We need a dial gauge for the refrigeration plants on ships, for the yards and service firms that already buy our valves. The watch has to see vacuum and pressure on one face, from -1 to 24 kgf/cm² in half steps, with the boiling points of R12 marked alongside. It sits next to the compressor, so it gets pulses, vibration, spray (IPX4), salt air and -40 to 60 °C, and there is no electric supply. Normal running is up to 16 kgf/cm², but the plant is tested at 30 with the gauge in place. Error should stay within 2% of span. If something bursts inside, the front must not fly at the person reading it.

It screws upright into the existing valves: M20 x 1.5 gauge shank, 15 mm from sealing face to the end of the thread, 6 x 5 mm spigot. The crew uses a 17 mm spanner. Neighbouring pipes leave 120 mm of width, everything included, and 50 mm of depth. Keep it under 700 g, since it hangs on small valves. People lean on these things, so allow 150 N on the edge of the face, pushing backwards. It only ever sees R12 and mineral oil.

We'll sell about 10,000 a year and I want the factory cost below €30. We're a small instrument shop, used to pressed and turned metal. The biggest press is 40 tonnes, and only a few people can calibrate, so setting must be quick, with hand tools. The yearly check may call for a correction too, and nobody should have to unsolder anything for that.

# The design

**What the gauge has to survive**

The scale spans 25 kgf/cm², with 2.35 MPa at the top and 2.94 MPa at the plant test. The other loads are full vacuum, compressor pulses and 150 N on the rim. Vibration must neither blur the pointer nor loosen screws.

**Design decisions**

1. **A C-shaped Bourdon tube does the sensing.** It needs no power and handles vacuum and pressure alike.
   - A flat bronze diaphragm 50 mm across, stressed to 300 MPa at full scale, would be 1.9 mm thick and move only 0.2 mm.
   - This tube's tip moves about 3.4 mm: 4.1° of uncoiling on a 46.9 mm arm.

2. **The tube is hard phosphor bronze, 14 x 3.7 mm with a 0.75 mm wall, bent to 34 mm radius over 240°.**
   - It clears the case wall by 3.1 mm at rest.
   - I estimate 345 MPa at 30 kgf/cm² against a yield of 450 MPa. This must be tested.
   - Bronze soldered into brass serves the cost aim better than a welded stainless tube, and R12 with mineral oil allows it.
   - Tin-silver solder melts low enough to leave the tube hard. End pressure of about 150 N on 113 mm² of lap at the tip cap is under 1.5 MPa.

3. **A sector and pinion turn 3.4 mm into 270°.**
   - A crank straight on the spindle would need a lever of 3.4 / 4.71 = 0.7 mm, less than the pivot's own radius.
   - Instead the link pulls a 7.7 mm tail through 24.5°, and 132:12 gearing multiplies that by 11.
   - The sector carries only 16 of the 132 teeth. Travel between the stops uses about 10, and the rest keep it in mesh at both ends.
   - A hairspring keeps the play on one side.

4. **The stops are inside, not on the dial.** The pointer must pass below zero, so a zero pin is impossible. The frame's two pillars stop the sector 2 kgf/cm² beyond each end of the scale. Above 26 kgf/cm² the link holds the tube back: 4 x 0.134 = 0.54 mm at roughly 13 N/mm is about 7 N.

5. **Pulses and vibration are handled separately.**
   - A 0.6 mm restrictor in the inlet blunts the pulses.
   - Silicone oil in a 0.17 mm gap round the spindle damps the pointer, by estimate beyond critical.
   - All structural screws get thread locker.

6. **The socket is the backbone.** It is one brass bar with the thread, the 17 mm square, the tube seat and a shelf for the movement. Dial and movement stand on it, not on the thin case.
   - With 150 N at the rim, the shelf's weakest section, at a movement screw, sees 150 x 72 = 10,800 N mm. On a section modulus of 78 mm³ that is 138 MPa.
   - Half-hard bar of this size yields at about 170 MPa.

7. **The case is drawn from 1.5 mm steel.**
   - A cast brass case with 3 mm walls would add about 250 g and break the 700 g limit.
   - Blanking a disc of about 150 mm takes π x 150 x 1.5 x 300 = 212 kN, or 22 tonnes. At 3 mm it would take 43, beyond our press.
   - Painted plain steel costs less than stainless.

8. **The front is sealed soft and vented at the top.**
   - The 3 mm glass lies between sponge gaskets squeezed 30 and 33%. A rubber sleeve, squeezed 20%, closes the stem opening.
   - A 1.5 mm breather behind the bezel's skirt keeps the case at air pressure.
   - If the tube bursts, a 16 mm rubber plug should blow out at about 0.5 bar. That puts 13 MPa in the glass: 1.2 x 0.05 x 44² / 3².

9. **Setting uses three hand adjustments.**
   - Pliers open or close the link's loop to centre the sector.
   - The lower pivot slides in the sector's slot to set the span.
   - The pointer hub lifts off a 1:50 taper and is seated again to set zero.

**Making 10,000 a year**

- **Case, bezel, spacer ring:** drawn, with wall holes pierced afterwards. Bends need generous radii. A small steel eye for a sealing wire is welded to the bezel.
- **Plates, link, sector, disc, pointer:** stamped brass or aluminium. Pivot holes are reamed and the sector's teeth hobbed.
- **Socket:** turned from 22 mm bar, gun-drilled, milled and nickel-plated.
- **Shafts, pillars, dial post and sleeve, hub, collet, damper bush, link pivots, restrictor:** automatic lathe. Riveted pieces are ductile C260 brass, and the pinion is hobbed.
- **Tube and hairspring:** bent, then heat-treated.
- **Tip cap:** milled from brass.
- **Dial:** laser-cut sheet with engraved marks.
- **Stem seal and vent plug:** moulded nitrile. **Gaskets:** die-cut sponge.
- **Bought:** screws, washers, span nut, clinch standoffs and bonded seals. The glass is cut from standard sheet.

**Assembly**

1. Solder tube, tip cap and socket. Leak-test, wash, and overload before the linkage is fitted.
2. Build the movement between its plates, wind the hairspring and fill the damper.
3. Screw the movement to the socket and connect the link.
4. Clinch the three standoffs into the case, then tilt the unit in, stem first. Push in stem seal and vent plug, then tighten the two case screws on their bonded seals.
5. Set loop and span against a reference with a cut-away test dial. Fit the dial and seat the pointer at zero.
6. Fit spacer, gaskets, glass and bezel. Press the bezel down by hand and fit the three side screws.
7. Screw in the restrictor.

**Check against the brief**

| Target | Verdict |
|---|---|
| -1 to 24 in half steps, R12 marks | Marks met: 270° sweep, half steps 3.4 mm apart. Figures are missed: the dial has none yet and needs printed artwork |
| No electric supply | Met |
| Error within 2% | To be tested at 20 °C. Missed at -40 °C by calculation: bronze stiffens by about 0.04% per °C, so the top reads 0.04 x 60 x 24 / 25 = 2.3% of span low. The link needs a bimetal compensator, unless the buyer says that 2% applies at 20 °C only |
| 30 kgf/cm² | To be tested, with the linkage on its stop |
| Running at 16 kgf/cm², pulses and vibration | To be tested |
| 150 N on the rim | Socket met by calculation at 138 MPa. The thin case back, and any shift in reading while someone leans, to be tested |
| IPX4, salt air, -40 to 60 °C | To be tested |
| Front stays on in a burst | To be tested, including the plug's release pressure |
| Thread, spigot, 17 mm spanner | Met: M20 x 1.5, 15 mm from sealing face to thread end, 6 x 5 mm spigot, 17 mm square |
| Width 120 mm | Met: about 106 mm over side screw and seal eye |
| Depth 50 mm | Met: 45 mm, with the case screws inside the back recess |
| 700 g | Met: 610 g |
| Press of 40 tonnes | Met: about 22 tonnes to blank the case |
| Quick setting, no unsoldering | No unsoldering: met. Setting time to be tested |
| €30 | Not costed; pieces and labour must be priced before release. Drawn steel, stampings, bar-turned brass and soft solder serve it |

Three further weak spots stay open. Oil creeping into the spindle's journal could raise damping and lag to about 3.3 times; the journal must be filled from the start, and the oil's viscosity chosen for both gaps. Span can only be reset with pointer and dial off; the dial needs an opening over the span nut, or the buyer must agree to this. The tube's wall must stay within about 0.03 mm for the slot to cover the spread, so the tube order must set that tolerance. The copper alloys rule out ammonia.

design.py (build123d, millimetres) builds the pieces and their assembly, and ends with product, the parts list, where each made piece names the folder of its shop programs. Its other words: bodies: what moves as one, the first standing still; joins: how the copies of a body hold; joints: a tree, each at 0 in the pose drawn; holds_by: the pair that keeps a setting, or hand, or load; stops: copies that meet at the end of a range; loops: pins that close a linkage; couples: gears, screws, belts and cables; springs: their two ends; order: each copy with the way it comes from, and how far; show: about six seconds of the product at work; stands: false if it is held, hung or bolted down; mounted: what a wall, door or bench holds; flexes: a piece that bends as the hinge; yearly: how many are made in a year; spec: the ratings, loads, sizes and flows of such a product; turn: leaves its place by turning; fills: oil, gas, sand, potting or vacuum in a vessel, not drawn.

FILE: design.py
"""Marine compound gauge, size 100, -1 to 24 kgf/cm2. It lies on its back with the stem toward -y."""
from math import acos, asin, atan2, cos, degrees, pi, radians, sin, sqrt, tan

from build123d import *


UP = (Align.CENTER, Align.CENTER, Align.MIN)
DOWN = (Align.CENTER, Align.CENTER, Align.MAX)


def polar(r, angle):
    return Vector(r * cos(radians(angle)), r * sin(radians(angle)))


def heading(v):
    return degrees(atan2(v.Y, v.X))


def elbow(a, ra, b, rb):
    """The point ra from a and rb from b, to the right of the line from a to b."""
    d = (b - a).length
    return a + polar(ra, heading(b - a) - degrees(acos((ra**2 + d**2 - rb**2) / (2 * ra * d))))


# Fits, on the diameter, and screws; tight seats in steel are ground, and all their holes are reamed
PLAY, TIGHT, SOLDER_GAP, END_PLAY = 0.04, 0.02, 0.15, 0.2
M2_5, M3, M4, M5 = 2.5, 3, 4, 5
M2_5_CLEAR, M3_CLEAR, M5_CLEAR = 2.7, 3.4, 5.5
ROUND_HEAD, CAPSTAN_HEAD = (5.5, 2.1, 1.9, 0.8), (4.5, 3.2, 0.8, 0.7, 1)  # diameter, height, crown, slot, wire hole
WASHER_T, LEAD_IN = 0.5, 0.6
BONDED_D, BONDED_WEB, BONDED_BORE, BONDED_T, BONDED_LIP = 9, 7, 5.7, 1, 0.15  # seals under the case screws

# Graduation, in kgf/cm2 and degrees
LOW, HIGH, SWEEP = -1, 24, 270
STEP, MAIN_STEP = 0.5, 4
PER_UNIT = SWEEP / (HIGH - LOW)
ZERO_ANGLE = 90 + SWEEP / 2 + LOW * PER_UNIT
R12_MARKS = [-0.8, -0.6, -0.35, 0, 0.5, 1.2, 2.1, 3.3, 4.75, 6.5, 8.7, 11.4]  # boiling points, -60 to 50 C
SCALE_R, LINE_W, LINE_DEPTH = 36, 0.4, 0.3
HALF_TICK, WHOLE_TICK, MAIN_TICK, R12_TICK = 2.4, 3.7, 5, 2
MAIN_W, ZERO_BAND_W, ZERO_BAND_H = 1.2, 4.2, 1.4
TICKS = [  # readings, inner radius, outer radius, width
    ([p + STEP for p in range(LOW, HIGH)], SCALE_R - HALF_TICK, SCALE_R, LINE_W),
    (range(LOW, HIGH + 1), SCALE_R - WHOLE_TICK, SCALE_R, LINE_W),
    ([LOW, *range(MAIN_STEP, HIGH + 1, MAIN_STEP)], SCALE_R - MAIN_TICK, SCALE_R - HALF_TICK, MAIN_W),
    ([0], SCALE_R - MAIN_TICK, SCALE_R - MAIN_TICK + ZERO_BAND_H, ZERO_BAND_W),
    (R12_MARKS, SCALE_R, SCALE_R + R12_TICK, LINE_W)]

# Case
CASE_D, CASE_CORNER, STEM_Z = 96, 2, 15
CASE_H, CASE_T, STEM_HOLE = 36.9, 1.5, 25.5  # the rim is trimmed flat and is the window gasket's seat
PAD_D, PAD_FOOT_D, PAD_Z, PAD_BLEND = 39, 56, 6, 4  # recess in the back, which carries the socket
CASE_SCREWS = [(0, -9), (0, 13)]
VENT_HOLE, VENT_CUP_D, VENT_BEAD_D, VENT_LIP, VENT_Z = 16, 13, 17, 1.2, 14  # its plug blows out if the tube bursts
LOCK_Z, LOCK_ANGLES = 30, [210, 355, 90]  # side screws
STANDOFF_D, STANDOFF_L = 4.2, 3  # clinched from inside, so that the side screws draw their heads into the wall
BREATHER_D, BREATHER_ANGLE = 1.5, 310  # keeps the case at air pressure; in use it looks down, behind the bezel's skirt
WALL_HOLES = [(STEM_HOLE, 270, STEM_Z), (VENT_HOLE, 90, VENT_Z), (BREATHER_D, BREATHER_ANGLE, LOCK_Z),
              *[(STANDOFF_D, a, LOCK_Z) for a in LOCK_ANGLES]]

# Bezel
BEZEL_D, BEZEL_T, WINDOW_D = 101, 0.8, 88
SKIRT_Z, DEPTH = 24, 45
BEAD_R, LIP_R, BEAD_SLOPE = 2.5, 1.6, 45
NOTCH_W, NOTCH_H, NOTCH_R = 28, 4, 3
LOCK_SLOT, LOCK_SLOT_W = 1.8, 2.8  # level slots under the washers fix the bezel's height; a palm presses it straight down, with about 60 N
EYE_ANGLE, EYE_W, EYE_R, EYE_LEG = 196, 4, 1.8, 0.9  # the eye is welded on, not lanced from the skirt

# Window; all rubber is drawn at its free size
GLASS_D, GLASS_T = 98.5, 3
LIP_GASKET_D = BEZEL_D - 2 * BEZEL_T  # snug in the bezel
LIP_GASKET_T, RIM_GASKET_T, SQUEEZE = 1.5, 3, 0.3  # sponge, which takes up 0.4 either way in the stack
LIP_GASKET_BORE, RIM_GASKET_BORE = 87.6, 92  # over and under the glass
GLASS_Z = CASE_H + RIM_GASKET_T * (1 - SQUEEZE)
SPACER_BORE, SPACER_H = 87.5, 6.5
SPACER_D, SPACER_T, SPACER_BEND = 92.4, 0.5, 1  # it stands above the case's rim and centres the rim gasket, whose bulge steadies it

# Dial and pointer
DIAL_Z, DIAL_SCREWS = 32, [(0, 21), (0, -39)]
DIAL_D, DIAL_T, DIAL_BORE = 91, 0.8, 5
DISC_D, DISC_T = 28, 0.8
POINTER_Z, POINTER_T, POINTER_L, BOSS_D = 36.7, 0.3, 40, 7
BLADE_ROOT_W, BLADE_END_W, BLADE_L = 3.6, 2.2, 26.5
FOLD_FROM, FOLD_TO, FOLD_R, KNIFE_H = 28, 30.5, 0.3, 1.8  # the tip is folded on edge
TAIL_L, TAIL_CORNER, TAIL_WAIST, TAIL_R = 20.5, (-18.8, 8.2), (-11, 3), 1.4  # the tail balances the blade
HUB_HEAD_D, HUB_HEAD_H, HUB_EYE = 6.2, 0.6, 1.2
HUB_D, HUB_L, HUB_PIPE_D, HUB_SHANK_L = 3.6, 4.3, 3.2, 2.8
HUB_BORE, HUB_BORE_L, HUB_STAKE_D, HUB_STAKE_H = 2, 4, 4.4, 0.5
# Zero is set by lifting the hub off the spindle's taper and seating it again.
TAPER, HUB_DRAW, HUB_GAP = 1 / 50, 0.03, 1  # 30 N draws it on so far after it touches, well short of the shoulder

# Socket; the places along the stem are y
BAR_D, SQUARE, SQUARE_L = 22, 17, 12
THREAD_D, THREAD_PITCH, NECK_D, SPIGOT_D = 20, 1.5, 17.8, 6  # M20 x 1.5 gauge shank, spigot 6 x 5 as in EN 837-1
SPIGOT_Y, SEAT_Y, NECK_Y, COLLAR_Y, SQUARE_Y = -91, -86, -71, -66.5, -64.3
BORE_D, BORE_L, PORT_D = 3.3, 59, 3
FLAT_Y, BLOCK_Y, BLOCK_TOP = -43, -27, 25  # block for tube and dial
SHELF_END, SHELF_Z, SHELF_ROOT = 18, 12, 1  # shelf for the movement
SINK_D, SINK_DEPTH = 6.1, 0.8  # one sink locates the dial sleeve, one clears a pillar's rivet
POCKET_X, POCKET_DEPTH = -7.5, 5  # seat of the tube
SEAL_FLANGE_D, SEAL_FLANGE_T = 27.5, 1.5
SEAL_SQUEEZE, SEAL_NOSE_D, SEAL_NOSE_L, SEAL_NOSE_Y = 0.45, 24.2, 2, -42.5

# Restrictor
PLUG_D, PLUG_L, PLUG_TAP, PLUG_EDGE = M4, 5, 6.1, 0.45
PLUG_BORE, PLUG_CUP_D, PLUG_CUP_L, PLUG_SLOT = 0.6, 1.5, 2.5, (1, 0.8)

# Bourdon tube and tip cap
TUBE_W, TUBE_H, TUBE_WALL, TUBE_CORNER = 3.7, 14, 0.75, 1.8
TUBE_R, TUBE_ARC, TUBE_END = 34, 240, 5  # it uncoils by 4.1 degrees over the span, and is unstressed at zero
CAP_WALL, CAP_LAP, CAP_FLOOR = 1, 3.5, 1.5
LUG_W, LUG_L, LUG_HOLE_AT = 5.5, 7, 4
TUBE_CENTRE, TIP_ANGLE = Vector(POCKET_X, 0), 270 - TUBE_ARC
TUBE_TIP = TUBE_CENTRE + polar(TUBE_R, TIP_ANGLE) + polar(TUBE_END, TIP_ANGLE - 90)
TIP_PIN = TUBE_TIP + polar(CAP_FLOOR + LUG_HOLE_AT, TIP_ANGLE - 90)
# The tip swings about the centroid of the arc.
POLE = TUBE_CENTRE + polar(TUBE_R * sin(radians(TUBE_ARC / 2)) / radians(TUBE_ARC / 2), 270 - TUBE_ARC / 2)
TIP_ARM = (TIP_PIN - POLE).length

# Gears
MODULE, SHIFT, BACKLASH = 0.3, 0.4, 0.03
PINION_TEETH, WHEEL_TEETH, SECTOR_TEETH = 12, 132, 16
RATIO = WHEEL_TEETH / PINION_TEETH
PINION_D, SECTOR_R = MODULE * (PINION_TEETH + 2 + 2 * SHIFT), MODULE * (WHEEL_TEETH / 2 + 1 - SHIFT)
SECTOR_T, SECTOR_BOSS_D, SECTOR_FILLET = 1.5, 9, 1
SECTOR_Z = STEM_Z - SECTOR_T / 2
ARBOR_ANGLE, FAN = -45, 180 * SECTOR_TEETH / WHEEL_TEETH
ARBOR = polar(MODULE * (PINION_TEETH + WHEEL_TEETH) / 2, ARBOR_ANGLE)
TO_MIDDLE = (HIGH + LOW) / 2 * PER_UNIT / RATIO  # the sector's turn from zero to mid scale
OVERRUN = 2  # kgf/cm2 of free travel beyond each end of the scale
SWING = (SWEEP / 2 + OVERRUN * PER_UNIT) / RATIO  # each way from mid scale to the stops
SECTOR_ANGLE = ARBOR_ANGLE + 180 - TO_MIDDLE
PINION_ANGLE = ARBOR_ANGLE + 180 / PINION_TEETH + TO_MIDDLE * RATIO

# Linkage; link and crank stand about square at mid scale
LINK_L, LINK_W, LINK_T, LINK_HOLE = 26, 6, 1, 4
LOOP_GAP, LOOP_BAND, LOOP_REACH, LOOP_FILLET = 3, 2, 5, 0.8  # pliers open or close the loop by up to 1.5
LINK_Z, SHOULDER_L = SECTOR_Z - LINK_T - END_PLAY / 2, LINK_T + END_PLAY
CRANK, CRANK_W, SLOT_W, SLOT_FROM, SLOT_TO = 7.7, 7.4, 2.8, 5.7, 10.5  # the slot sets the span
TAIL_PIN = elbow(ARBOR, CRANK, TIP_PIN, LINK_L)
CRANK_ANGLE = heading(TAIL_PIN - ARBOR) - SECTOR_ANGLE
PIVOT_HEAD_D = 5.5
RIVET_D, RIVET_HEAD_H, RIVET_SET_D, RIVET_SET_H = 2, 0.8, 3, 0.7
SPAN_HEAD_H, SPAN_L, SPAN_FLATS, SPAN_FLATS_L, RELIEF_D, RELIEF_L = 2, 5.5, 2.6, 1, 1.9, 1
SPAN_NUT_AF, SPAN_NUT_H = 5, 2

# Movement frame and shafts
PLATE_T, PLATE_R = 1.5, 4
LOWER_OUTLINE = [(-10, -25.5), (17, -25.5), (21, 2), (3, 25.5), (-10, 25.5)]
UPPER_OUTLINE = [(-3.5, -20.5), (18, -20.5), (21, 5), (-5, 5)]
MOVEMENT_SCREWS = [(-5, -21.5), (-5, 9.5)]
PILLAR_D, PILLAR_H, PILLAR_REACH = 6, 11, 14
STOP_ANGLE = FAN + SWING + degrees(asin(PILLAR_D / 2 / PILLAR_REACH))
PILLARS = [ARBOR + polar(PILLAR_REACH, ARBOR_ANGLE + 180 + side * STOP_ANGLE) for side in (-1, 1)]  # they stop the sector
TENON_D, TENON_H, FOOT_L, FLARE, FOOT_HEAD_D, FOOT_HEAD_H = 4, 1.3, 2.3, 0.4, 5, 0.45
PILLAR_TAP, DIAL_TAP = 5.6, 6
FRAME_Z = SHELF_Z + PLATE_T
UPPER_Z = FRAME_Z + PILLAR_H
POST_H, SLEEVE_H = DIAL_Z - DIAL_T - FRAME_Z, DIAL_Z - DIAL_T - BLOCK_TOP + SINK_DEPTH
PIVOT_D, PIVOT_L, JOURNAL_D, SEAT_D = 2, 1.3, 2.5, 3
ARBOR_COLLAR_D, ARBOR_BODY_D, PINION_W, SPINDLE_D, TIP_L = 4.5, 2.6, 3, 2.9, 4
SHAFT_L = PILLAR_H - END_PLAY
TIP_Z = POINTER_Z + POINTER_T - HUB_L - HUB_GAP - FRAME_Z
TIP_ROOT_D = HUB_BORE + TAPER * (HUB_GAP + HUB_DRAW)
TIP_END_D = TIP_ROOT_D - TAPER * TIP_L

DAMPER_FLANGE_D, DAMPER_FLANGE_H, DAMPER_SEAT_D, DAMPER_D, DAMPER_H = 6, 0.8, 4.5, 4.3, 6.2
WELL_D, WELL_L = 2.8, 5.5
SPINDLE_L = SHAFT_L - DAMPER_FLANGE_H

# Hairspring
RIBBON_T, RIBBON_W = 0.15, 0.5
HALF_TURNS, COIL_STEP, PRELOAD = 12, 0.35, 120  # the preload, in degrees, pulls the pointer down the scale
HOOK_L, HOOK_R, HOOK_HOLE = 1.4, 0.4, 0.6
COLLET_D, COLLET_H = 6, 2
ANCHOR_DEPTH, ANCHOR_SLIT, ANCHOR_LAP = 1.2, 0.6, 2
SPRING_Z = FRAME_Z + PINION_W + COLLET_H / 2
ANCHOR_OFFSET = PILLAR_D / 2 - ANCHOR_DEPTH + RIBBON_T / 2
COIL_RADII = [COLLET_D / 2 + HOOK_R + k * COIL_STEP for k in range(HALF_TURNS)]
COIL_END = COIL_RADII[-1] + COIL_STEP
SPRING_LEG = sqrt(PILLARS[0].length ** 2 - (COIL_END - ANCHOR_OFFSET) ** 2) + ANCHOR_LAP
SPRING_ANGLE = heading(PILLARS[0]) + degrees(acos((COIL_END - ANCHOR_OFFSET) / PILLARS[0].length))


def steps(z, *sizes):
    """Stacks cylinders (diameter, length) and cones (diameter, length, upper diameter) on the axis, upward from z."""
    for d, length, *upper in sizes:
        with Locations((0, 0, z)):
            if upper:
                Cone(d / 2, upper[0] / 2, length, align=UP)
            else:
                Cylinder(d / 2, length, align=UP)
        z += length


def bore(d, z0, z1):
    with Locations((0, 0, z0)):
        Cylinder(d / 2, z1 - z0, align=UP, mode=Mode.SUBTRACT)


def driver_slot(z, width, depth):
    with Locations((0, 0, z)):
        Box(10, width, depth, align=DOWN, mode=Mode.SUBTRACT)


def sheet_corner(section, inside, r, thickness):
    """Rounds both sides of a corner in a sheet's section."""
    fillet(section.vertices().sort_by_distance(inside)[1], r + thickness)
    fillet(section.vertices().sort_by_distance(inside)[0], r)


def radial(angle, r, z):
    """A place on the wall, its z pointing outward."""
    return Rot(0, 0, angle) * Pos(r, 0, z) * Rot(0, 90, 0)


def tooth_gap(teeth, shift):
    """The gap between two 20 degree involute teeth, on +x."""
    pressure, pitch_r = radians(20), MODULE * teeth / 2
    base, root, top = pitch_r * cos(pressure), pitch_r + MODULE * (shift - 1.25), pitch_r + MODULE * (shift + 1.1)
    at_base = (pi / 2 - 2 * shift * tan(pressure) + BACKLASH / MODULE) / teeth - tan(pressure) + pressure
    radii = [max(base, root) + (top - max(base, root)) * k / 5 for k in range(6)]
    flank = [polar(r, degrees(at_base + tan(acos(base / r)) - acos(base / r))) for r in radii]
    foot = polar(root, heading(flank[0]))
    with BuildSketch() as gap:
        with BuildLine():
            Spline(flank)
            Polyline((foot.X, 0), foot, *flank[: base > root])
            Line(flank[-1], (top + MODULE, 0))
            mirror(about=Plane.XZ)
        make_face()
    return gap.sketch


def ring(outside, inside, thickness):
    with BuildPart() as part:
        steps(0, (outside, thickness))
        bore(inside, 0, thickness)
    return part.part


def case_section():
    lean = CASE_T * tan(atan2(PAD_Z - CASE_T, (PAD_FOOT_D - PAD_D) / 2) / 2)
    pad, foot = (PAD_D / 2, PAD_Z - CASE_T), (PAD_FOOT_D / 2 + lean, CASE_T)
    heel = (CASE_D / 2 - CASE_T, CASE_T)
    with BuildSketch() as section:
        Polygon((0, PAD_Z - CASE_T), pad, (PAD_FOOT_D / 2, 0), (CASE_D / 2, 0), (CASE_D / 2, CASE_H),
                (CASE_D / 2 - CASE_T, CASE_H), heel, foot, (PAD_D / 2 + lean, PAD_Z), (0, PAD_Z), align=None)
        for corner, r in [(pad, PAD_BLEND), (foot, PAD_BLEND), (heel, CASE_CORNER)]:
            sheet_corner(section, corner, r, CASE_T)
    return section.face()


def make_case():
    with BuildPart() as case:
        revolve(Plane.XZ * case_section())
        with Locations(*CASE_SCREWS):
            Hole(M5_CLEAR / 2)
        for d, angle, z in WALL_HOLES:
            with Locations(radial(angle, CASE_D / 2, z)):
                Cylinder(d / 2, 10, mode=Mode.SUBTRACT)
    return case.part


def bezel_section():
    bead = Vector(BEZEL_D / 2 - BEAD_R, DEPTH - SKIRT_Z - BEAD_R)
    cove = bead + polar(BEAD_R + LIP_R, 90 + BEAD_SLOPE)
    with BuildSketch() as section:
        with BuildLine():
            for t in (0, BEZEL_T):
                Line((BEZEL_D / 2 - t, 0), (BEZEL_D / 2 - t, bead.Y))
                CenterArc(bead, BEAD_R - t, 0, 90 + BEAD_SLOPE)
                CenterArc(cove, LIP_R + t, 270, BEAD_SLOPE)
                Line((cove.X, cove.Y - LIP_R - t), (WINDOW_D / 2, cove.Y - LIP_R - t))
            Line((BEZEL_D / 2, 0), (BEZEL_D / 2 - BEZEL_T, 0))
            Line((WINDOW_D / 2, cove.Y - LIP_R), (WINDOW_D / 2, cove.Y - LIP_R - BEZEL_T))
        make_face()
    return section.face()


def make_bezel():
    with BuildPart() as bezel:
        revolve(Plane.XZ * bezel_section())
        with BuildSketch(Plane.XZ):
            RectangleRounded(NOTCH_W, 2 * NOTCH_H, NOTCH_R)
        extrude(amount=BEZEL_D, mode=Mode.SUBTRACT)
        with BuildSketch(*[radial(a, BEZEL_D / 2, LOCK_Z - SKIRT_Z) for a in LOCK_ANGLES]):
            SlotCenterToCenter(LOCK_SLOT, LOCK_SLOT_W, rotation=90)
        extrude(amount=2, both=True, mode=Mode.SUBTRACT)
    return bezel.part


def make_seal_eye():
    """Takes the sealing wire from the side screw."""
    with BuildPart() as eye:
        with BuildSketch(Plane.XZ):
            SlotCenterToCenter(2 * EYE_LEG, 2 * EYE_R, rotation=90)
            SlotCenterToCenter(2 * EYE_LEG, 2 * (EYE_R - BEZEL_T), rotation=90, mode=Mode.SUBTRACT)
            split(bisect_by=Plane.ZX)
        extrude(amount=EYE_W / 2, both=True)
    return eye.part


def spacer_section():
    """A cup, before its floor is punched out."""
    outer, inner = SPACER_D / 2, SPACER_D / 2 - SPACER_T
    with BuildSketch() as section:
        Polygon((0, 0), (outer, 0), (outer, SPACER_H), (inner, SPACER_H), (inner, SPACER_T), (0, SPACER_T), align=None)
        sheet_corner(section, (inner, SPACER_T), SPACER_BEND, SPACER_T)
    return section.face()


def make_spacer_ring():
    with BuildPart() as spacer:
        revolve(Plane.XZ * spacer_section())
        Hole(SPACER_BORE / 2)
    return spacer.part


def make_window():
    with BuildPart() as window:
        steps(0, (GLASS_D, GLASS_T))
    return window.part


def make_rim_gasket():
    return ring(GLASS_D, RIM_GASKET_BORE, RIM_GASKET_T)


def make_lip_gasket():
    return ring(LIP_GASKET_D, LIP_GASKET_BORE, LIP_GASKET_T)


def wall_ring(d, hole, inner, outer):
    """A ring that is curved like the case wall at -y, from inner to outer over its outside; the origin is on the case's axis."""
    with BuildPart() as part:
        with BuildSketch(Plane.XZ):
            Circle(d / 2)
            if hole:
                Circle(hole / 2, mode=Mode.SUBTRACT)
        extrude(amount=CASE_D)
        Cylinder(CASE_D / 2 + outer, 2 * d, mode=Mode.INTERSECT)
        Cylinder(CASE_D / 2 + inner, 2 * d, mode=Mode.SUBTRACT)
    return part.part


def make_stem_seal():
    """A flanged sleeve. Its coned nose leads it along the stem into the case's hole, behind which it swells again."""
    inside, outside = BAR_D - SEAL_SQUEEZE, STEM_HOLE + SEAL_SQUEEZE
    with BuildPart() as seal:
        with BuildSketch(Plane.ZY):
            Polygon((inside / 2, -CASE_D), (outside / 2, -CASE_D), (outside / 2, SEAL_NOSE_Y - SEAL_NOSE_L),
                    (SEAL_NOSE_D / 2, SEAL_NOSE_Y), (inside / 2, SEAL_NOSE_Y), align=None)
        revolve(axis=Axis.Y)
        Cylinder(CASE_D / 2, SEAL_FLANGE_D, mode=Mode.INTERSECT)
        add(wall_ring(SEAL_FLANGE_D, inside, 0, SEAL_FLANGE_T))
    return seal.part


def make_vent_plug():
    with BuildPart() as plug:
        add(wall_ring(VENT_HOLE + 2 * VENT_LIP, 0, 0, VENT_LIP))
        add(wall_ring(VENT_HOLE + SEAL_SQUEEZE, VENT_CUP_D, -CASE_T, 0))
        add(wall_ring(VENT_BEAD_D, VENT_CUP_D, -CASE_T - VENT_LIP, -CASE_T))
    return plug.part


def make_socket():
    """Its axis is y, and the origin lies under the dial's centre."""
    lead = (THREAD_D - NECK_D) / 2
    with BuildPart() as socket:
        with BuildSketch(Plane.ZY):
            Polygon((0, SPIGOT_Y), (SPIGOT_D / 2, SPIGOT_Y), (SPIGOT_D / 2, SEAT_Y), (NECK_D / 2, SEAT_Y), (THREAD_D / 2, SEAT_Y + lead),
                    (THREAD_D / 2, NECK_Y - lead), (NECK_D / 2, NECK_Y), (NECK_D / 2, COLLAR_Y), (BAR_D / 2, COLLAR_Y),
                    (BAR_D / 2, SHELF_END), (0, SHELF_END), align=None)
        revolve(axis=Axis.Y)
        # Flats (turn from +z about y, height over the axis, from, to): spanner square, dial seat, tube seat
        for turn, height, y0, y1 in [*[(a, SQUARE / 2, SQUARE_Y, SQUARE_Y + SQUARE_L) for a in (0, 90, 180, 270)],
                                     (0, BLOCK_TOP - STEM_Z, FLAT_Y, BLOCK_Y), (270, -POCKET_X, FLAT_Y, BLOCK_Y)]:
            with Locations(Rot(0, turn, 0) * Pos(0, (y0 + y1) / 2, height)):
                Box(2 * BAR_D, y1 - y0, BAR_D, align=UP, mode=Mode.SUBTRACT)
        with BuildSketch(Plane.YZ):  # shelf and back
            with Locations((BLOCK_Y, SHELF_Z - STEM_Z), (BLOCK_Y, PAD_Z - STEM_Z - BAR_D)):
                RectangleRounded(CASE_D, BAR_D, SHELF_ROOT, align=Align.MIN)
        extrude(amount=BAR_D, both=True, mode=Mode.SUBTRACT)
        with BuildSketch(Plane.YZ.offset(POCKET_X)):
            with Locations((-TUBE_R, 0)):
                add(tube_section(SOLDER_GAP / 2))
        extrude(amount=POCKET_DEPTH, mode=Mode.SUBTRACT)
        with Locations(Pos(0, SPIGOT_Y) * Rot(-90, 0, 0)):
            Cylinder(BORE_D / 2, BORE_L, align=UP, mode=Mode.SUBTRACT)
            Cylinder(PLUG_D / 2, PLUG_TAP, align=UP, mode=Mode.SUBTRACT)
        with Locations(Pos(0, -TUBE_R) * Rot(0, -90, 0)):
            Cylinder(PORT_D / 2, -POCKET_X, align=UP, mode=Mode.SUBTRACT)
        with Locations(*CASE_SCREWS):
            Hole(M5 / 2)
        with Locations(*MOVEMENT_SCREWS):
            Hole(M3 / 2)
        with Locations((*DIAL_SCREWS[1], BLOCK_TOP - STEM_Z)):
            Hole(M3 / 2, DIAL_TAP)
        with Locations((*DIAL_SCREWS[1], BLOCK_TOP - STEM_Z), PILLARS[1] + (0, 0, SHELF_Z - STEM_Z)):
            Hole(SINK_D / 2, SINK_DEPTH)
    return socket.part


def make_restrictor():
    with BuildPart() as plug:
        steps(0, (PLUG_D, PLUG_L))
        chamfer(plug.edges().filter_by(GeomType.CIRCLE), PLUG_EDGE)
        bore(PLUG_BORE, 0, PLUG_L)
        bore(PLUG_CUP_D, 0, PLUG_CUP_L)
        driver_slot(PLUG_L, *PLUG_SLOT)
    return plug.part


def tube_section(grow):
    with BuildSketch() as section:
        RectangleRounded(TUBE_W + 2 * grow, TUBE_H + 2 * grow, TUBE_CORNER + grow)
    return section.sketch


def make_bourdon_tube():
    with BuildPart() as tube:
        with BuildLine():
            root = Line((POCKET_DEPTH, -TUBE_R), (0, -TUBE_R))
            bow = JernArc(root @ 1, root % 1, TUBE_R, -TUBE_ARC)
            Line(bow @ 1, TUBE_TIP - TUBE_CENTRE)
        with BuildSketch(Plane.YZ.offset(POCKET_DEPTH)):
            with Locations((-TUBE_R, 0)):
                add(tube_section(0))
                add(tube_section(-TUBE_WALL), mode=Mode.SUBTRACT)
        sweep()
    return tube.part


def make_tip_cap():
    """The tube ends at the origin and comes from -x."""
    with BuildPart() as cap:
        with BuildSketch(Plane.YZ.offset(-CAP_LAP)):
            add(tube_section(CAP_WALL))
        extrude(amount=CAP_LAP + CAP_FLOOR)
        with BuildSketch(Plane.YZ):
            add(tube_section(SOLDER_GAP / 2))
        extrude(amount=-CAP_LAP, mode=Mode.SUBTRACT)
        with Locations((CAP_FLOOR + LUG_L / 2, 0)):
            Box(LUG_L, LUG_W, SECTOR_T)
        with Locations((CAP_FLOOR + LUG_HOLE_AT, 0)):
            Hole(RIVET_D / 2)
    return cap.part


def make_link():
    """Its loop is bent in calibration, to suit the tube's tip and centre the sector between its stops."""
    with BuildPart() as link:
        with BuildSketch() as outline:
            SlotCenterToCenter(LINK_L, LINK_W)
            with Locations((0, -LOOP_REACH)):
                Circle(LOOP_GAP / 2 + LOOP_BAND)
                Rectangle(LOOP_GAP + 2 * LOOP_BAND, LOOP_REACH, align=(Align.CENTER, Align.MIN))
            SlotCenterToCenter(2 * LOOP_REACH, LOOP_GAP, rotation=90, mode=Mode.SUBTRACT)
            fillet([v for v in outline.vertices() if abs(v.X) < LINK_L / 4 and v.Y > -LOOP_REACH + LOOP_FILLET], LOOP_FILLET)
            with GridLocations(LINK_L, 0, 2, 1):
                Circle(LINK_HOLE / 2, mode=Mode.SUBTRACT)
        extrude(amount=LINK_T)
    return link.part


def make_tip_rivet():
    with BuildPart() as rivet:
        steps(-SECTOR_T - RIVET_SET_H, (RIVET_SET_D, RIVET_SET_H), (RIVET_D, SECTOR_T),
              (LINK_HOLE - PLAY, SHOULDER_L), (PIVOT_HEAD_D, RIVET_HEAD_H))
    return rivet.part


def make_span_screw():
    """Its shoulder carries the link. Two flats keep it from turning in the sector's slot, so the span is set from the front."""
    with BuildPart() as screw:
        steps(-SHOULDER_L - SPAN_HEAD_H, (PIVOT_HEAD_D, SPAN_HEAD_H), (LINK_HOLE - PLAY, SHOULDER_L + SPAN_FLATS_L),
              (RELIEF_D, RELIEF_L), (M2_5, SPAN_L - SPAN_FLATS_L - RELIEF_L))
        with GridLocations(0, SPAN_FLATS + LINK_HOLE, 1, 2):
            Box(LINK_HOLE, LINK_HOLE, SPAN_L, align=UP, mode=Mode.SUBTRACT)
    return screw.part


def sector_outline():
    with BuildSketch() as outline:
        with BuildLine():
            rim = CenterArc((0, 0), SECTOR_R, -FAN, 2 * FAN)
            Polyline(rim @ 1, (0, 0), rim @ 0)
        make_face()
        Circle(SECTOR_BOSS_D / 2)
        SlotCenterPoint(polar(SLOT_TO / 2, CRANK_ANGLE), polar(SLOT_TO, CRANK_ANGLE), CRANK_W)
        fillet([v for v in outline.vertices() if abs(Vector(v).length - SECTOR_BOSS_D / 2) < 0.01], SECTOR_FILLET)
    return outline.sketch


def make_sector():
    with BuildPart() as sector:
        with BuildSketch():
            add(sector_outline())
            Circle(SEAT_D / 2, mode=Mode.SUBTRACT)
            SlotCenterPoint(polar((SLOT_FROM + SLOT_TO) / 2, CRANK_ANGLE), polar(SLOT_TO, CRANK_ANGLE), SLOT_W, mode=Mode.SUBTRACT)
            gap = tooth_gap(WHEEL_TEETH, -SHIFT)
            with PolarLocations(0, SECTOR_TEETH + 1, -FAN, 2 * FAN, endpoint=True):
                add(gap, mode=Mode.SUBTRACT)
        extrude(amount=SECTOR_T)
    return sector.part


def make_arbor():
    collar = SECTOR_Z - FRAME_Z
    with BuildPart() as arbor:
        steps(-PIVOT_L, (PIVOT_D - PLAY, PIVOT_L), (ARBOR_COLLAR_D, collar), (SEAT_D + TIGHT, SECTOR_T),
              (SEAT_D + TIGHT, LEAD_IN, ARBOR_BODY_D), (ARBOR_BODY_D, SHAFT_L - collar - SECTOR_T - LEAD_IN), (PIVOT_D - PLAY, PIVOT_L))
    return arbor.part


def make_pinion():
    with BuildPart() as pinion:
        with BuildSketch():
            Circle(PINION_D / 2)
            gap = tooth_gap(PINION_TEETH, SHIFT)
            with PolarLocations(0, PINION_TEETH):
                add(gap, mode=Mode.SUBTRACT)
        extrude(amount=PINION_W)
        steps(-PIVOT_L, (PIVOT_D - PLAY, PIVOT_L))
        steps(PINION_W, (SEAT_D + TIGHT, COLLET_H), (SEAT_D + TIGHT, LEAD_IN, SPINDLE_D),
              (SPINDLE_D, SPINDLE_L - PINION_W - COLLET_H - LEAD_IN), (JOURNAL_D - PLAY, TIP_Z - SPINDLE_L), (TIP_ROOT_D, TIP_L, TIP_END_D))
    return pinion.part


def make_damper_bush():
    """The spindle's upper bearing, and over it the well for the silicone oil. Its flange lies under the upper plate."""
    with BuildPart() as bush:
        steps(-DAMPER_FLANGE_H, (DAMPER_FLANGE_D, DAMPER_FLANGE_H), (DAMPER_SEAT_D + TIGHT, PLATE_T),
              (DAMPER_SEAT_D + TIGHT, LEAD_IN, DAMPER_D), (DAMPER_D, DAMPER_H - PLATE_T - LEAD_IN))
        Hole(JOURNAL_D / 2)
        bore(WELL_D, DAMPER_H - WELL_L, DAMPER_H)
    return bush.part


def make_collet():
    """Its cross hole takes the hairspring's inner end."""
    with BuildPart() as collet:
        steps(-COLLET_H / 2, (COLLET_D, COLLET_H))
        Hole(SEAT_D / 2)
        with Locations(radial(0, COLLET_D / 2, 0)):
            Hole(HOOK_HOLE / 2, COLLET_D / 2)
    return collet.part


def make_hairspring():
    with BuildPart() as spring:
        with BuildLine():
            path = Line((COLLET_D / 2 - HOOK_L, 0), (COLLET_D / 2, 0))
            for r, angle in [(HOOK_R, 90)] + [(r, 180) for r in COIL_RADII]:
                path = JernArc(path @ 1, path % 1, r, angle)
            Line(path @ 1, path @ 1 + (0, SPRING_LEG))
        with BuildSketch(Plane.YZ.offset(COLLET_D / 2 - HOOK_L)):
            Rectangle(RIBBON_T, RIBBON_W)
        sweep()
    return spring.part


def tenon(riveted):
    """A foot that is spun over into the countersink under the lower plate, and to a head beyond it."""
    Cylinder(TENON_D / 2, PLATE_T if riveted else FOOT_L, align=DOWN)
    if riveted:
        steps(-PLATE_T - FOOT_HEAD_H, (FOOT_HEAD_D, FOOT_HEAD_H), (TENON_D + 2 * FLARE, FLARE, TENON_D))


def make_pillar(riveted=True):
    """The slit in the first pillar takes the hairspring's outer end."""
    with BuildPart() as pillar:
        tenon(riveted)
        steps(0, (PILLAR_D, PILLAR_H), (TENON_D - PLAY, TENON_H))
        bore(M2_5, PILLAR_H + TENON_H - PILLAR_TAP, PILLAR_H + TENON_H)
        with Locations((PILLAR_D / 2, 0, SPRING_Z - FRAME_Z)):
            Box(2 * ANCHOR_DEPTH, PILLAR_D, ANCHOR_SLIT, mode=Mode.SUBTRACT)
    return pillar.part


def make_dial_post(riveted=True):
    with BuildPart() as post:
        tenon(riveted)
        steps(0, (PILLAR_D, POST_H))
        bore(M3, POST_H - DIAL_TAP, POST_H)
    return post.part


def make_dial_sleeve():
    return ring(PILLAR_D, M3_CLEAR, SLEEVE_H)


def plate(outline, holes):
    with BuildPart() as part:
        with BuildSketch() as sketch:
            Polygon(*outline, align=None)
            fillet(sketch.vertices(), PLATE_R)
            for d, places in holes:
                with Locations(*places):
                    Circle(d / 2, mode=Mode.SUBTRACT)
        extrude(amount=PLATE_T)
    return part.part


def make_lower_plate():
    with BuildPart() as lower:
        add(plate(LOWER_OUTLINE, [(PIVOT_D, [(0, 0), ARBOR]), (M3_CLEAR, MOVEMENT_SCREWS)]))
        with Locations(*[Pos(p) * Rot(180, 0, 0) for p in (*PILLARS, Vector(DIAL_SCREWS[0]))]):
            CounterSinkHole(TENON_D / 2, TENON_D / 2 + FLARE, counter_sink_angle=90)
    return lower.part


def make_upper_plate():
    return plate(UPPER_OUTLINE, [(DAMPER_SEAT_D, [(0, 0)]), (PIVOT_D, [ARBOR]), (TENON_D, PILLARS)])


def make_dial():
    with BuildPart() as dial:
        steps(0, (DIAL_D, DIAL_T))
        Hole(DIAL_BORE / 2)
        with Locations(*DIAL_SCREWS):
            Hole(M3_CLEAR / 2)
        with BuildSketch(Plane.XY.offset(DIAL_T)):
            SlotArc(Edge.make_circle(SCALE_R, start_angle=90 - SWEEP / 2, end_angle=90 + SWEEP / 2), LINE_W)
            for readings, inner, outer, width in TICKS:
                with Locations(*[Rot(0, 0, ZERO_ANGLE - p * PER_UNIT) * Pos((inner + outer) / 2, 0) for p in readings]):
                    Rectangle(outer - inner, width)
        extrude(amount=-LINE_DEPTH, mode=Mode.SUBTRACT)
    return dial.part


def pointer_outline():
    """The flat part of the pointer, which points along +x."""
    with BuildSketch() as outline:
        with BuildLine():
            flank = ThreePointArc((0, BLADE_ROOT_W / 2), TAIL_WAIST, TAIL_CORNER)
            mirror(flank, Plane.XZ)
            ThreePointArc(TAIL_CORNER, (-TAIL_L, 0), (TAIL_CORNER[0], -TAIL_CORNER[1]))
            Polyline((0, -BLADE_ROOT_W / 2), (BLADE_L, -BLADE_END_W / 2), (FOLD_FROM - 0.5, 0), (FOLD_TO, 0),
                     (FOLD_TO, BLADE_END_W / 4), (FOLD_FROM, BLADE_END_W / 2), flank @ 0)
        make_face()
        fillet(outline.vertices().group_by(Axis.X)[0], TAIL_R)
        Circle(BOSS_D / 2)
    return outline.sketch


def make_pointer():
    reach = FOLD_R + POINTER_T
    with BuildPart() as pointer:
        extrude(pointer_outline(), POINTER_T, dir=(0, 0, 1))
        Hole(HUB_D / 2)
        with BuildSketch(Plane.YZ.offset(FOLD_FROM)):
            with Locations((0, -FOLD_R)):
                Circle(reach)
                Circle(FOLD_R, mode=Mode.SUBTRACT)
                Rectangle(reach, reach, align=(Align.MAX, Align.MIN), mode=Mode.INTERSECT)
        extrude(amount=FOLD_TO - FOLD_FROM)
        with Locations((FOLD_FROM, -reach, -FOLD_R)):
            Box(POINTER_L - FOLD_FROM, POINTER_T, KNIFE_H - reach, align=(Align.MIN, Align.MIN, Align.MAX))
    return pointer.part


def make_disc():
    """Turns with the pointer; the damper is sized for its inertia."""
    return ring(DISC_D, HUB_D, DISC_T)


def make_hub(staked=True):
    """The underside of its head is z = 0; a burr is staked up under the disc."""
    grip = POINTER_T + DISC_T
    with BuildPart() as hub:
        steps(-HUB_L, (HUB_PIPE_D, HUB_L), (HUB_HEAD_D, HUB_HEAD_H))
        Cylinder(HUB_D / 2, grip if staked else HUB_SHANK_L, align=DOWN)
        if staked:
            steps(-grip - HUB_STAKE_H, (HUB_STAKE_D, HUB_STAKE_H))
        with Locations((0, 0, -HUB_L)):
            Cone(HUB_BORE / 2, (HUB_BORE - TAPER * HUB_BORE_L) / 2, HUB_BORE_L, align=UP, mode=Mode.SUBTRACT)
        bore(HUB_EYE, -HUB_L, HUB_HEAD_H)
    return hub.part


def make_screw(d, length, head_d, head_h, crown, slot=0, wire_hole=0):  # cross recesses and hexagon sockets are left out
    with BuildPart() as screw:
        steps(-length, (d, length), (head_d, head_h))
        fillet(screw.edges().sort_by(Axis.Z)[-1], crown)
        if slot:
            driver_slot(head_h, slot, slot)
        if wire_hole:
            with Locations(Pos(0, 0, wire_hole * 1.2) * Rot(90, 0, 0)):
                Hole(wire_hole / 2)
    return screw.part


def make_span_nut():
    with BuildPart() as nut:
        with BuildSketch():
            RegularPolygon(SPAN_NUT_AF / 2, 6, major_radius=False)
        extrude(amount=SPAN_NUT_H)
        Hole(M2_5 / 2)
    return nut.part


def make_standoff():
    return ring(STANDOFF_D, M2_5, STANDOFF_L)  # its hexagon head, sunk flush in the wall's inner face, is left out


def at(place, z, turn=0):
    return Pos(Vector(place) + (0, 0, z)) * Rot(0, 0, turn)


def xyz(place, z):
    return list(Vector(place) + (0, 0, z))


def tube_turn(sector_turn):
    """How far the tube has uncoiled when the sector has turned so far."""
    pin = ARBOR + polar(CRANK, SECTOR_ANGLE + CRANK_ANGLE + sector_turn)
    return heading(elbow(pin, LINK_L, POLE, TIP_ARM) - POLE) - heading(TIP_PIN - POLE)

if __name__ == "__main__":
    pillar, standoff = make_pillar(), make_standoff()
    case_screw = make_screw(M5, 8, head_d=9.5, head_h=2.75, crown=2.5)
    movement_screw = make_screw(M3, 6, head_d=5.6, head_h=2.4, crown=1.2)
    pillar_screw = make_screw(M2_5, 5, head_d=5, head_h=2.1, crown=1)
    side_screw = make_screw(M2_5, 4, *CAPSTAN_HEAD)
    side_washer = ring(7, M2_5_CLEAR, WASHER_T)
    bonded_ring, bonded_lip = ring(BONDED_D, BONDED_WEB, BONDED_T), ring(BONDED_WEB, BONDED_BORE, BONDED_T + 2 * BONDED_LIP)
    flip = Rot(180, 0, 0)
    assembly = Compound(children=[
        Pos(0, 0, 0) * make_case(),  # Case-1
        Pos(0, 0, STEM_Z) * make_socket(),  # Socket-1
        Pos(0, SPIGOT_Y + PLUG_L, STEM_Z) * Rot(90, 0, 0) * make_restrictor(),  # Restrictor-1
        Pos(0, 0, STEM_Z) * make_stem_seal(),  # Stem seal-1
        at((0, 0), VENT_Z, 180) * make_vent_plug(),  # Vent plug-1
        at(TUBE_CENTRE, STEM_Z) * make_bourdon_tube(),  # Bourdon tube-1
        at(TUBE_TIP, STEM_Z, TIP_ANGLE - 90) * make_tip_cap(),  # Tip cap-1
        at(TIP_PIN, SECTOR_Z) * flip * make_tip_rivet(),  # Tip rivet-1
        at((TIP_PIN + TAIL_PIN) / 2, LINK_Z, heading(TIP_PIN - TAIL_PIN)) * make_link(),  # Link-1
        at(TAIL_PIN, SECTOR_Z, SECTOR_ANGLE + CRANK_ANGLE) * make_span_screw(),  # Span screw-1
        at(TAIL_PIN, SECTOR_Z + SECTOR_T) * ring(6, M2_5_CLEAR, WASHER_T),  # Span washer-1
        at(TAIL_PIN, SECTOR_Z + SECTOR_T + WASHER_T) * make_span_nut(),  # Span nut-1
        at(ARBOR, SECTOR_Z, SECTOR_ANGLE) * make_sector(),  # Sector-1
        at(ARBOR, FRAME_Z) * make_arbor(),  # Arbor-1
        at((0, 0), FRAME_Z, PINION_ANGLE) * make_pinion(),  # Pinion-1
        at((0, 0), SPRING_Z, SPRING_ANGLE) * make_collet(),  # Collet-1
        at((0, 0), SPRING_Z, SPRING_ANGLE) * flip * make_hairspring(),  # Hairspring-1
        Pos(0, 0, SHELF_Z) * make_lower_plate(),  # Lower plate-1
        Pos(0, 0, UPPER_Z) * make_upper_plate(),  # Upper plate-1
        Pos(0, 0, UPPER_Z) * make_damper_bush(),  # Damper bush-1
        *[at(p, FRAME_Z, SPRING_ANGLE) * pillar for p in PILLARS],  # Pillar
        *[at(p, UPPER_Z + PLATE_T) * pillar_screw for p in PILLARS],  # Pillar screw
        *[at(p, FRAME_Z) * movement_screw for p in MOVEMENT_SCREWS],  # Movement screw
        *[at(p, PAD_Z - CASE_T) * flip * bonded_ring for p in CASE_SCREWS],  # Bonded seal ring
        *[at(p, PAD_Z - CASE_T + BONDED_LIP) * flip * bonded_lip for p in CASE_SCREWS],  # Bonded seal lip
        *[at(p, PAD_Z - CASE_T - BONDED_T) * flip * case_screw for p in CASE_SCREWS],  # Case screw
        at(DIAL_SCREWS[0], FRAME_Z) * make_dial_post(),  # Dial post-1
        at(DIAL_SCREWS[1], BLOCK_TOP - SINK_DEPTH) * make_dial_sleeve(),  # Dial sleeve-1
        Pos(0, 0, DIAL_Z - DIAL_T) * make_dial(),  # Dial-1
        at(DIAL_SCREWS[0], DIAL_Z, -50) * make_screw(M3, 6, *ROUND_HEAD),  # Short dial screw-1
        at(DIAL_SCREWS[1], DIAL_Z, 40) * make_screw(M3, 12, *ROUND_HEAD),  # Long dial screw-1
        Pos(0, 0, POINTER_Z - DISC_T) * make_disc(),  # Disc-1
        at((0, 0), POINTER_Z, ZERO_ANGLE) * make_pointer(),  # Pointer-1
        Pos(0, 0, POINTER_Z + POINTER_T) * make_hub(),  # Hub-1
        Pos(0, 0, DIAL_Z) * make_spacer_ring(),  # Spacer ring-1
        Pos(0, 0, GLASS_Z - RIM_GASKET_T) * make_rim_gasket(),  # Rim gasket-1
        Pos(0, 0, GLASS_Z) * make_window(),  # Window-1
        Pos(0, 0, GLASS_Z + GLASS_T) * make_lip_gasket(),  # Lip gasket-1
        Pos(0, 0, SKIRT_Z) * make_bezel(),  # Bezel-1
        radial(EYE_ANGLE, BEZEL_D / 2, LOCK_Z) * make_seal_eye(),  # Seal eye-1
        *[radial(a, CASE_D / 2 - CASE_T, LOCK_Z) * standoff for a in LOCK_ANGLES],  # Standoff
        *[radial(a, BEZEL_D / 2, LOCK_Z) * side_washer for a in LOCK_ANGLES],  # Side washer
        *[radial(a, BEZEL_D / 2 + WASHER_T, LOCK_Z) * side_screw for a in LOCK_ANGLES],  # Side screw
    ])

Z, BELOW = [0, 0, 1], [0, 0, -1]
SECTOR_RANGE = [TO_MIDDLE - SWING, TO_MIDDLE + SWING]
TUBE_RANGE = [tube_turn(a) for a in SECTOR_RANGE]
TILT = 23  # the measuring unit goes into the case stem first, at this slope
LOCKS = {k: polar(1, a) for k, a in enumerate(LOCK_ANGLES, 1)}
GREY = "#96938d paint"
BONDED_SEAL = "bonded seal M5, 5.7 x 9 x 1, low-temperature nitrile"


def made(name, material, finish, **more):
    return {name: {"folder": name.lower().replace(" ", "_"), "material": material, "finish": finish, **more}}


def thread(d, pitch, start, end, male=True):
    return {"male": male, "d": d, "pitch": pitch, "from": start, "to": end}


def put(*copies, way=Z, travel=30):
    return {"put": list(copies), "from": list(way), "travel": travel}


product = {
    "name": "Marine compound pressure gauge 100, -1 to 24 kgf/cm2",
    "yearly": 10000,
    "pieces": {
        **made("Case", "steel DC01", GREY),
        **made("Bezel", "steel DC01", GREY),
        **made("Seal eye", "steel DC01", GREY),
        **made("Window", "soda-lime glass", "clear"),
        **made("Rim gasket", "foam", "black rubber"),  # both gaskets are soft closed-cell EPDM sponge
        **made("Lip gasket", "foam", "black rubber"),
        **made("Stem seal", "rubber NBR", "black rubber"),  # seal and plug are a low-temperature nitrile of 55 Shore A
        **made("Vent plug", "rubber NBR", "black rubber"),
        **made("Spacer ring", "aluminium 3003-H14", "#dcd9cc paint"),
        **made("Socket", "brass C360", "nickel", threads=[thread(THREAD_D, THREAD_PITCH, [0, SEAT_Y, 0], [0, NECK_Y, 0]),
                                                          thread(PLUG_D, 0.7, [0, SPIGOT_Y, 0], [0, SPIGOT_Y + PLUG_TAP, 0], male=False)]),
        **made("Restrictor", "brass C360", "brass", threads=[thread(PLUG_D, 0.7, [0, 0, 0], [0, 0, PLUG_L])]),
        **made("Bourdon tube", "phosphor bronze", "bronze", flexible=True),  # hard-drawn CuSn8
        **made("Tip cap", "brass C360", "brass"),
        **made("Tip rivet", "brass C260", "brass", set=True),
        **made("Link", "brass C260", "brass"),
        **made("Span screw", "brass C360", "brass", threads=[thread(M2_5, 0.45, [0, 0, SPAN_FLATS_L + RELIEF_L], [0, 0, SPAN_L])]),
        **made("Sector", "brass C260", "brass"),
        **made("Arbor", "stainless steel 303", "stainless steel"),
        **made("Pinion", "stainless steel 303", "stainless steel"),
        **made("Collet", "brass C360", "brass"),
        **made("Hairspring", "phosphor bronze", "bronze", flexible=True),
        **made("Lower plate", "brass C260", "brass"),
        **made("Upper plate", "brass C260", "brass"),
        **made("Damper bush", "brass C360", "brass"),
        **made("Pillar", "brass C260", "brass", set=True),
        **made("Dial post", "brass C260", "brass", set=True),
        **made("Dial sleeve", "brass C360", "brass"),
        **made("Dial", "aluminium 5052-H32", "#faf6e4 paint", inside="black paint"),
        **made("Disc", "aluminium 5052-H32", "#f1f0e8 paint"),
        **made("Pointer", "aluminium 5052-H32", "black paint"),
        **made("Hub", "brass C260", "#6f6a62 paint", set=True),
        "Case screw": {"bought": "ISO7380 M5x8", "material": "stainless steel 316", "finish": "stainless steel"},
        "Bonded seal ring": {"bought": BONDED_SEAL, "material": "zinc steel", "finish": "zinc steel", "grams": 0.2},
        "Bonded seal lip": {"bought": BONDED_SEAL, "material": "rubber NBR", "finish": "black rubber", "grams": 0.02},
        "Movement screw": {"bought": "ISO7045 M3x6"},
        "Pillar screw": {"bought": "ISO7045 M2.5x5"},
        "Span washer": {"bought": "ISO7089 M2.5"},
        "Span nut": {"bought": "ISO4032 M2.5"},
        "Standoff": {"bought": "STANDOFF M2.5x3"},
        "Short dial screw": {"bought": "slotted round head screw M3 x 6, nickel-plated brass", "material": "brass", "finish": "nickel",
                             "grams": 0.6, "threads": [thread(M3, 0.5, [0, 0, 0], [0, 0, -6])]},
        "Long dial screw": {"bought": "slotted round head screw M3 x 12, nickel-plated brass", "material": "brass", "finish": "nickel",
                            "grams": 0.9, "threads": [thread(M3, 0.5, [0, 0, 0], [0, 0, -12])]},
        "Side screw": {"bought": "slotted capstan screw M2.5 x 4, nickel-plated brass", "material": "brass", "finish": "nickel",
                       "grams": 0.5, "threads": [thread(M2_5, 0.45, [0, 0, 0], [0, 0, -4])]},
        "Side washer": {"bought": "plain washer 2.7 x 7 x 0.5, nickel-plated brass", "material": "brass", "finish": "nickel", "grams": 0.14},
    },
    "bodies": {
        "frame": ["Case-1"],
        "tip": ["Tip cap-1", "Tip rivet-1"],
        "link": ["Link-1"],
        "sector": ["Sector-1", "Arbor-1", "Span screw-1", "Span washer-1", "Span nut-1"],
        "pointer": ["Pinion-1", "Collet-1", "Hub-1", "Pointer-1", "Disc-1"],
    },
    "joins": [
        ["Bourdon tube-1", "Socket-1", "solder"], ["Bourdon tube-1", "Tip cap-1", "solder"],  # tin-silver, which leaves the tube hard
        ["Tip rivet-1", "Tip cap-1", "stake"], ["Sector-1", "Arbor-1", "press"],
        ["Collet-1", "Pinion-1", "press"], ["Damper bush-1", "Upper plate-1", "press"],
        ["Pillar-1", "Hairspring-1", "solder"],  # the hook at its inner end is soldered into the collet too
        ["Stem seal-1", "Socket-1", "press"],  # rubber, squeezed by a fifth between socket and case
        ["Vent plug-1", "Case-1", "snap"],
        *[[post, "Lower plate-1", "stake"] for post in ("Pillar-1", "Pillar-2", "Dial post-1")],
        ["Hub-1", "Pointer-1", "stake"], ["Hub-1", "Disc-1", "stake"],
        ["Hub-1", "Pinion-1", "press"],  # self-holding taper
        *[[f"Standoff-{k}", "Case-1", "press"] for k in LOCKS],  # clinched, which flattens the wall round each head
        ["Seal eye-1", "Bezel-1", "weld"],  # projection weld
        # Thread locker against the ship's vibration; it also seals the threads of the side screws and the restrictor.
        *[[f"{screw}-{k}", host, "glue"] for k in (1, 2) for screw, host in [
            ("Case screw", "Socket-1"), ("Movement screw", "Socket-1"), ("Pillar screw", f"Pillar-{k}")]],
        *[[f"Side screw-{k}", f"Standoff-{k}", "glue"] for k in LOCKS], ["Span nut-1", "Span screw-1", "glue"],
        ["Short dial screw-1", "Dial post-1", "glue"], ["Long dial screw-1", "Socket-1", "glue"], ["Restrictor-1", "Socket-1", "glue"],
    ],
    "joints": [
        # The tube bends all along its arc; a hinge at the arc's centroid gives the tip's path
        {"name": "pressure", "type": "hinge", "on": "frame", "moves": "tip", "at": xyz(POLE, STEM_Z), "axis": Z, "range": TUBE_RANGE,
         "flexes": "Bourdon tube-1", "holds_by": "load"},
        {"name": "link", "type": "hinge", "on": "tip", "moves": "link", "at": xyz(TIP_PIN, LINK_Z), "axis": Z},
        {"name": "sector", "type": "hinge", "on": "frame", "moves": "sector", "at": xyz(ARBOR, STEM_Z), "axis": Z},
        {"name": "pointer", "type": "hinge", "on": "frame", "moves": "pointer", "at": [0, 0, SPRING_Z], "axis": Z},
    ],
    "loops": [{"between": ["link", "sector"], "at": xyz(TAIL_PIN, LINK_Z), "axis": Z}],
    "couples": [{"follows": "pointer", "drive": "sector", "ratio": -RATIO, "between": ["Pinion-1", "Sector-1"]}],
    "springs": [{"copy": "Bourdon tube-1", "from": ["frame", [POCKET_X + POCKET_DEPTH, -TUBE_R, STEM_Z]], "to": ["tip", xyz(TUBE_TIP, STEM_Z)]},
                {"copy": "Hairspring-1", "from": ["frame", xyz(polar(COIL_END, SPRING_ANGLE) + polar(SPRING_LEG, SPRING_ANGLE - 90), SPRING_Z)],
                 "to": ["pointer", xyz(polar(COLLET_D / 2 - HOOK_L, SPRING_ANGLE), SPRING_Z)]}],
    "stops": [{"joint": "pressure", "at": end, "between": ["Sector-1", f"Pillar-{k}"]} for k, end in enumerate(TUBE_RANGE, 1)],
    "order": [
        {"group": "spindle", "steps": [{"put": ["Collet-1"]}, put("Hairspring-1"), put("Pinion-1", way=BELOW)]},  # the hook is sprung in
        {"group": "sector", "steps": [{"put": ["Arbor-1"]}, put("Sector-1")]},
        {"group": "bridge", "steps": [{"put": ["Damper bush-1"]}, put("Upper plate-1")]},
        {"group": "movement", "steps": [
            {"put": ["Lower plate-1"]}, put("Pillar-1", "Pillar-2", "Dial post-1"), put("@sector"), put("@spindle"),
            put("@bridge"), put("Pillar screw-1", "Pillar screw-2")]},  # then the damper is filled
        {"group": "unit", "steps": [
            {"put": ["Socket-1"]}, {"put": ["Bourdon tube-1"], "path": [[-POCKET_DEPTH - 1, 0, 0], [0, 0, 30]]},
            put("Tip cap-1", way=polar(1, TIP_ANGLE - 90), travel=10), put("@movement"), put("Movement screw-1", "Movement screw-2"),
            put("Link-1", way=BELOW), put("Tip rivet-1", "Span screw-1", way=BELOW), put("Span washer-1"), put("Span nut-1")]},
        {"group": "hand", "steps": [{"put": ["Disc-1"]}, put("Pointer-1"), put("Hub-1")]},
        {"group": "bezel", "steps": [
            {"put": ["Bezel-1"]}, put("Seal eye-1", way=polar(1, EYE_ANGLE), travel=10), put("Lip gasket-1", way=BELOW)]},
        {"put": ["Case-1"]},
        *[put(f"Standoff-{k}", way=-LOCKS[k], travel=10) for k in LOCKS],
        {"put": ["@unit"], "turn": {"at": [0, CASE_T - CASE_D / 2, STEM_Z], "axis": [1, 0, 0], "angle": TILT},
         "from": [0, cos(radians(TILT)), sin(radians(TILT))], "travel": 150},
        put("Stem seal-1", way=[0, -1, 0], travel=50), put("Vent plug-1", way=[0, 1, 0], travel=10),
        *[put(f"Bonded seal ring-{k}", f"Bonded seal lip-{k}", way=BELOW) for k in (1, 2)], put("Case screw-1", "Case screw-2", way=BELOW),
        # The link's loop and the span are set here, against a cut-away test dial.
        put("Dial sleeve-1"), put("Dial-1"), put("Short dial screw-1", "Long dial screw-1"), put("@hand"),
        put("Spacer ring-1"), put("Rim gasket-1"), put("Window-1"), put("@bezel"),
        *[put(f"{name}-{k}", way=LOCKS[k], travel=10) for k in LOCKS for name in ("Side washer", "Side screw")],
        put("Restrictor-1", way=[0, -1, 0], travel=10),
    ],
    "show": [{"move": {"pressure": tube_turn(p * PER_UNIT / RATIO)}, "seconds": s} for p, s in [(LOW, 0.8), (HIGH, 2.7), (8, 1.5), (0, 1)]],
    "fills": [{"in": "Damper bush-1", "of": "silicone oil", "litres": pi / 4 * (WELL_D**2 - (JOURNAL_D - PLAY) ** 2) * WELL_L / 1e6}],
    "stands": False, "mounted": ["Socket-1"],  # in use the stem is screwed upright into a valve
    "spec": {
        "size": [BEZEL_D, BEZEL_D / 2 - SPIGOT_Y, DEPTH], "grams": 610, "bar": 23.5, "ip": 4, "range_c": [-40, 60],  # size without screw heads; IPX4
        "mates": [["Socket-1", "M20x1.5", [0, SEAT_Y, STEM_Z], [0, -1, 0]]],
        # The solder and the restrictor's thread locker are wetted too
        "wetted": ["Socket-1", "Restrictor-1", "Bourdon tube-1", "Tip cap-1"], "meets": ["refrigerant R12", "mineral oil"],
        "loads": [{"in": "Bourdon tube-1", "bar": 29.4},  # proof pressure, and a hand on the case
                  {"on": "Case-1", "newtons": 150, "way": BELOW, "at": [0, CASE_D / 2, SKIRT_Z]}],
        "work": [{"drive": "pressure", "by": "fluid", "out": "pointer", "travel": SWEEP}],
        "flows": [{"of": "refrigerant R12", "bar": 23.5, "in": [0, SPIGOT_Y + 0.4, STEM_Z],
                   "out": xyz(TUBE_TIP - polar(1, TIP_ANGLE - 90), STEM_Z), "bore": PLUG_BORE}],  # the passage ends blind at the tip cap
    },
}
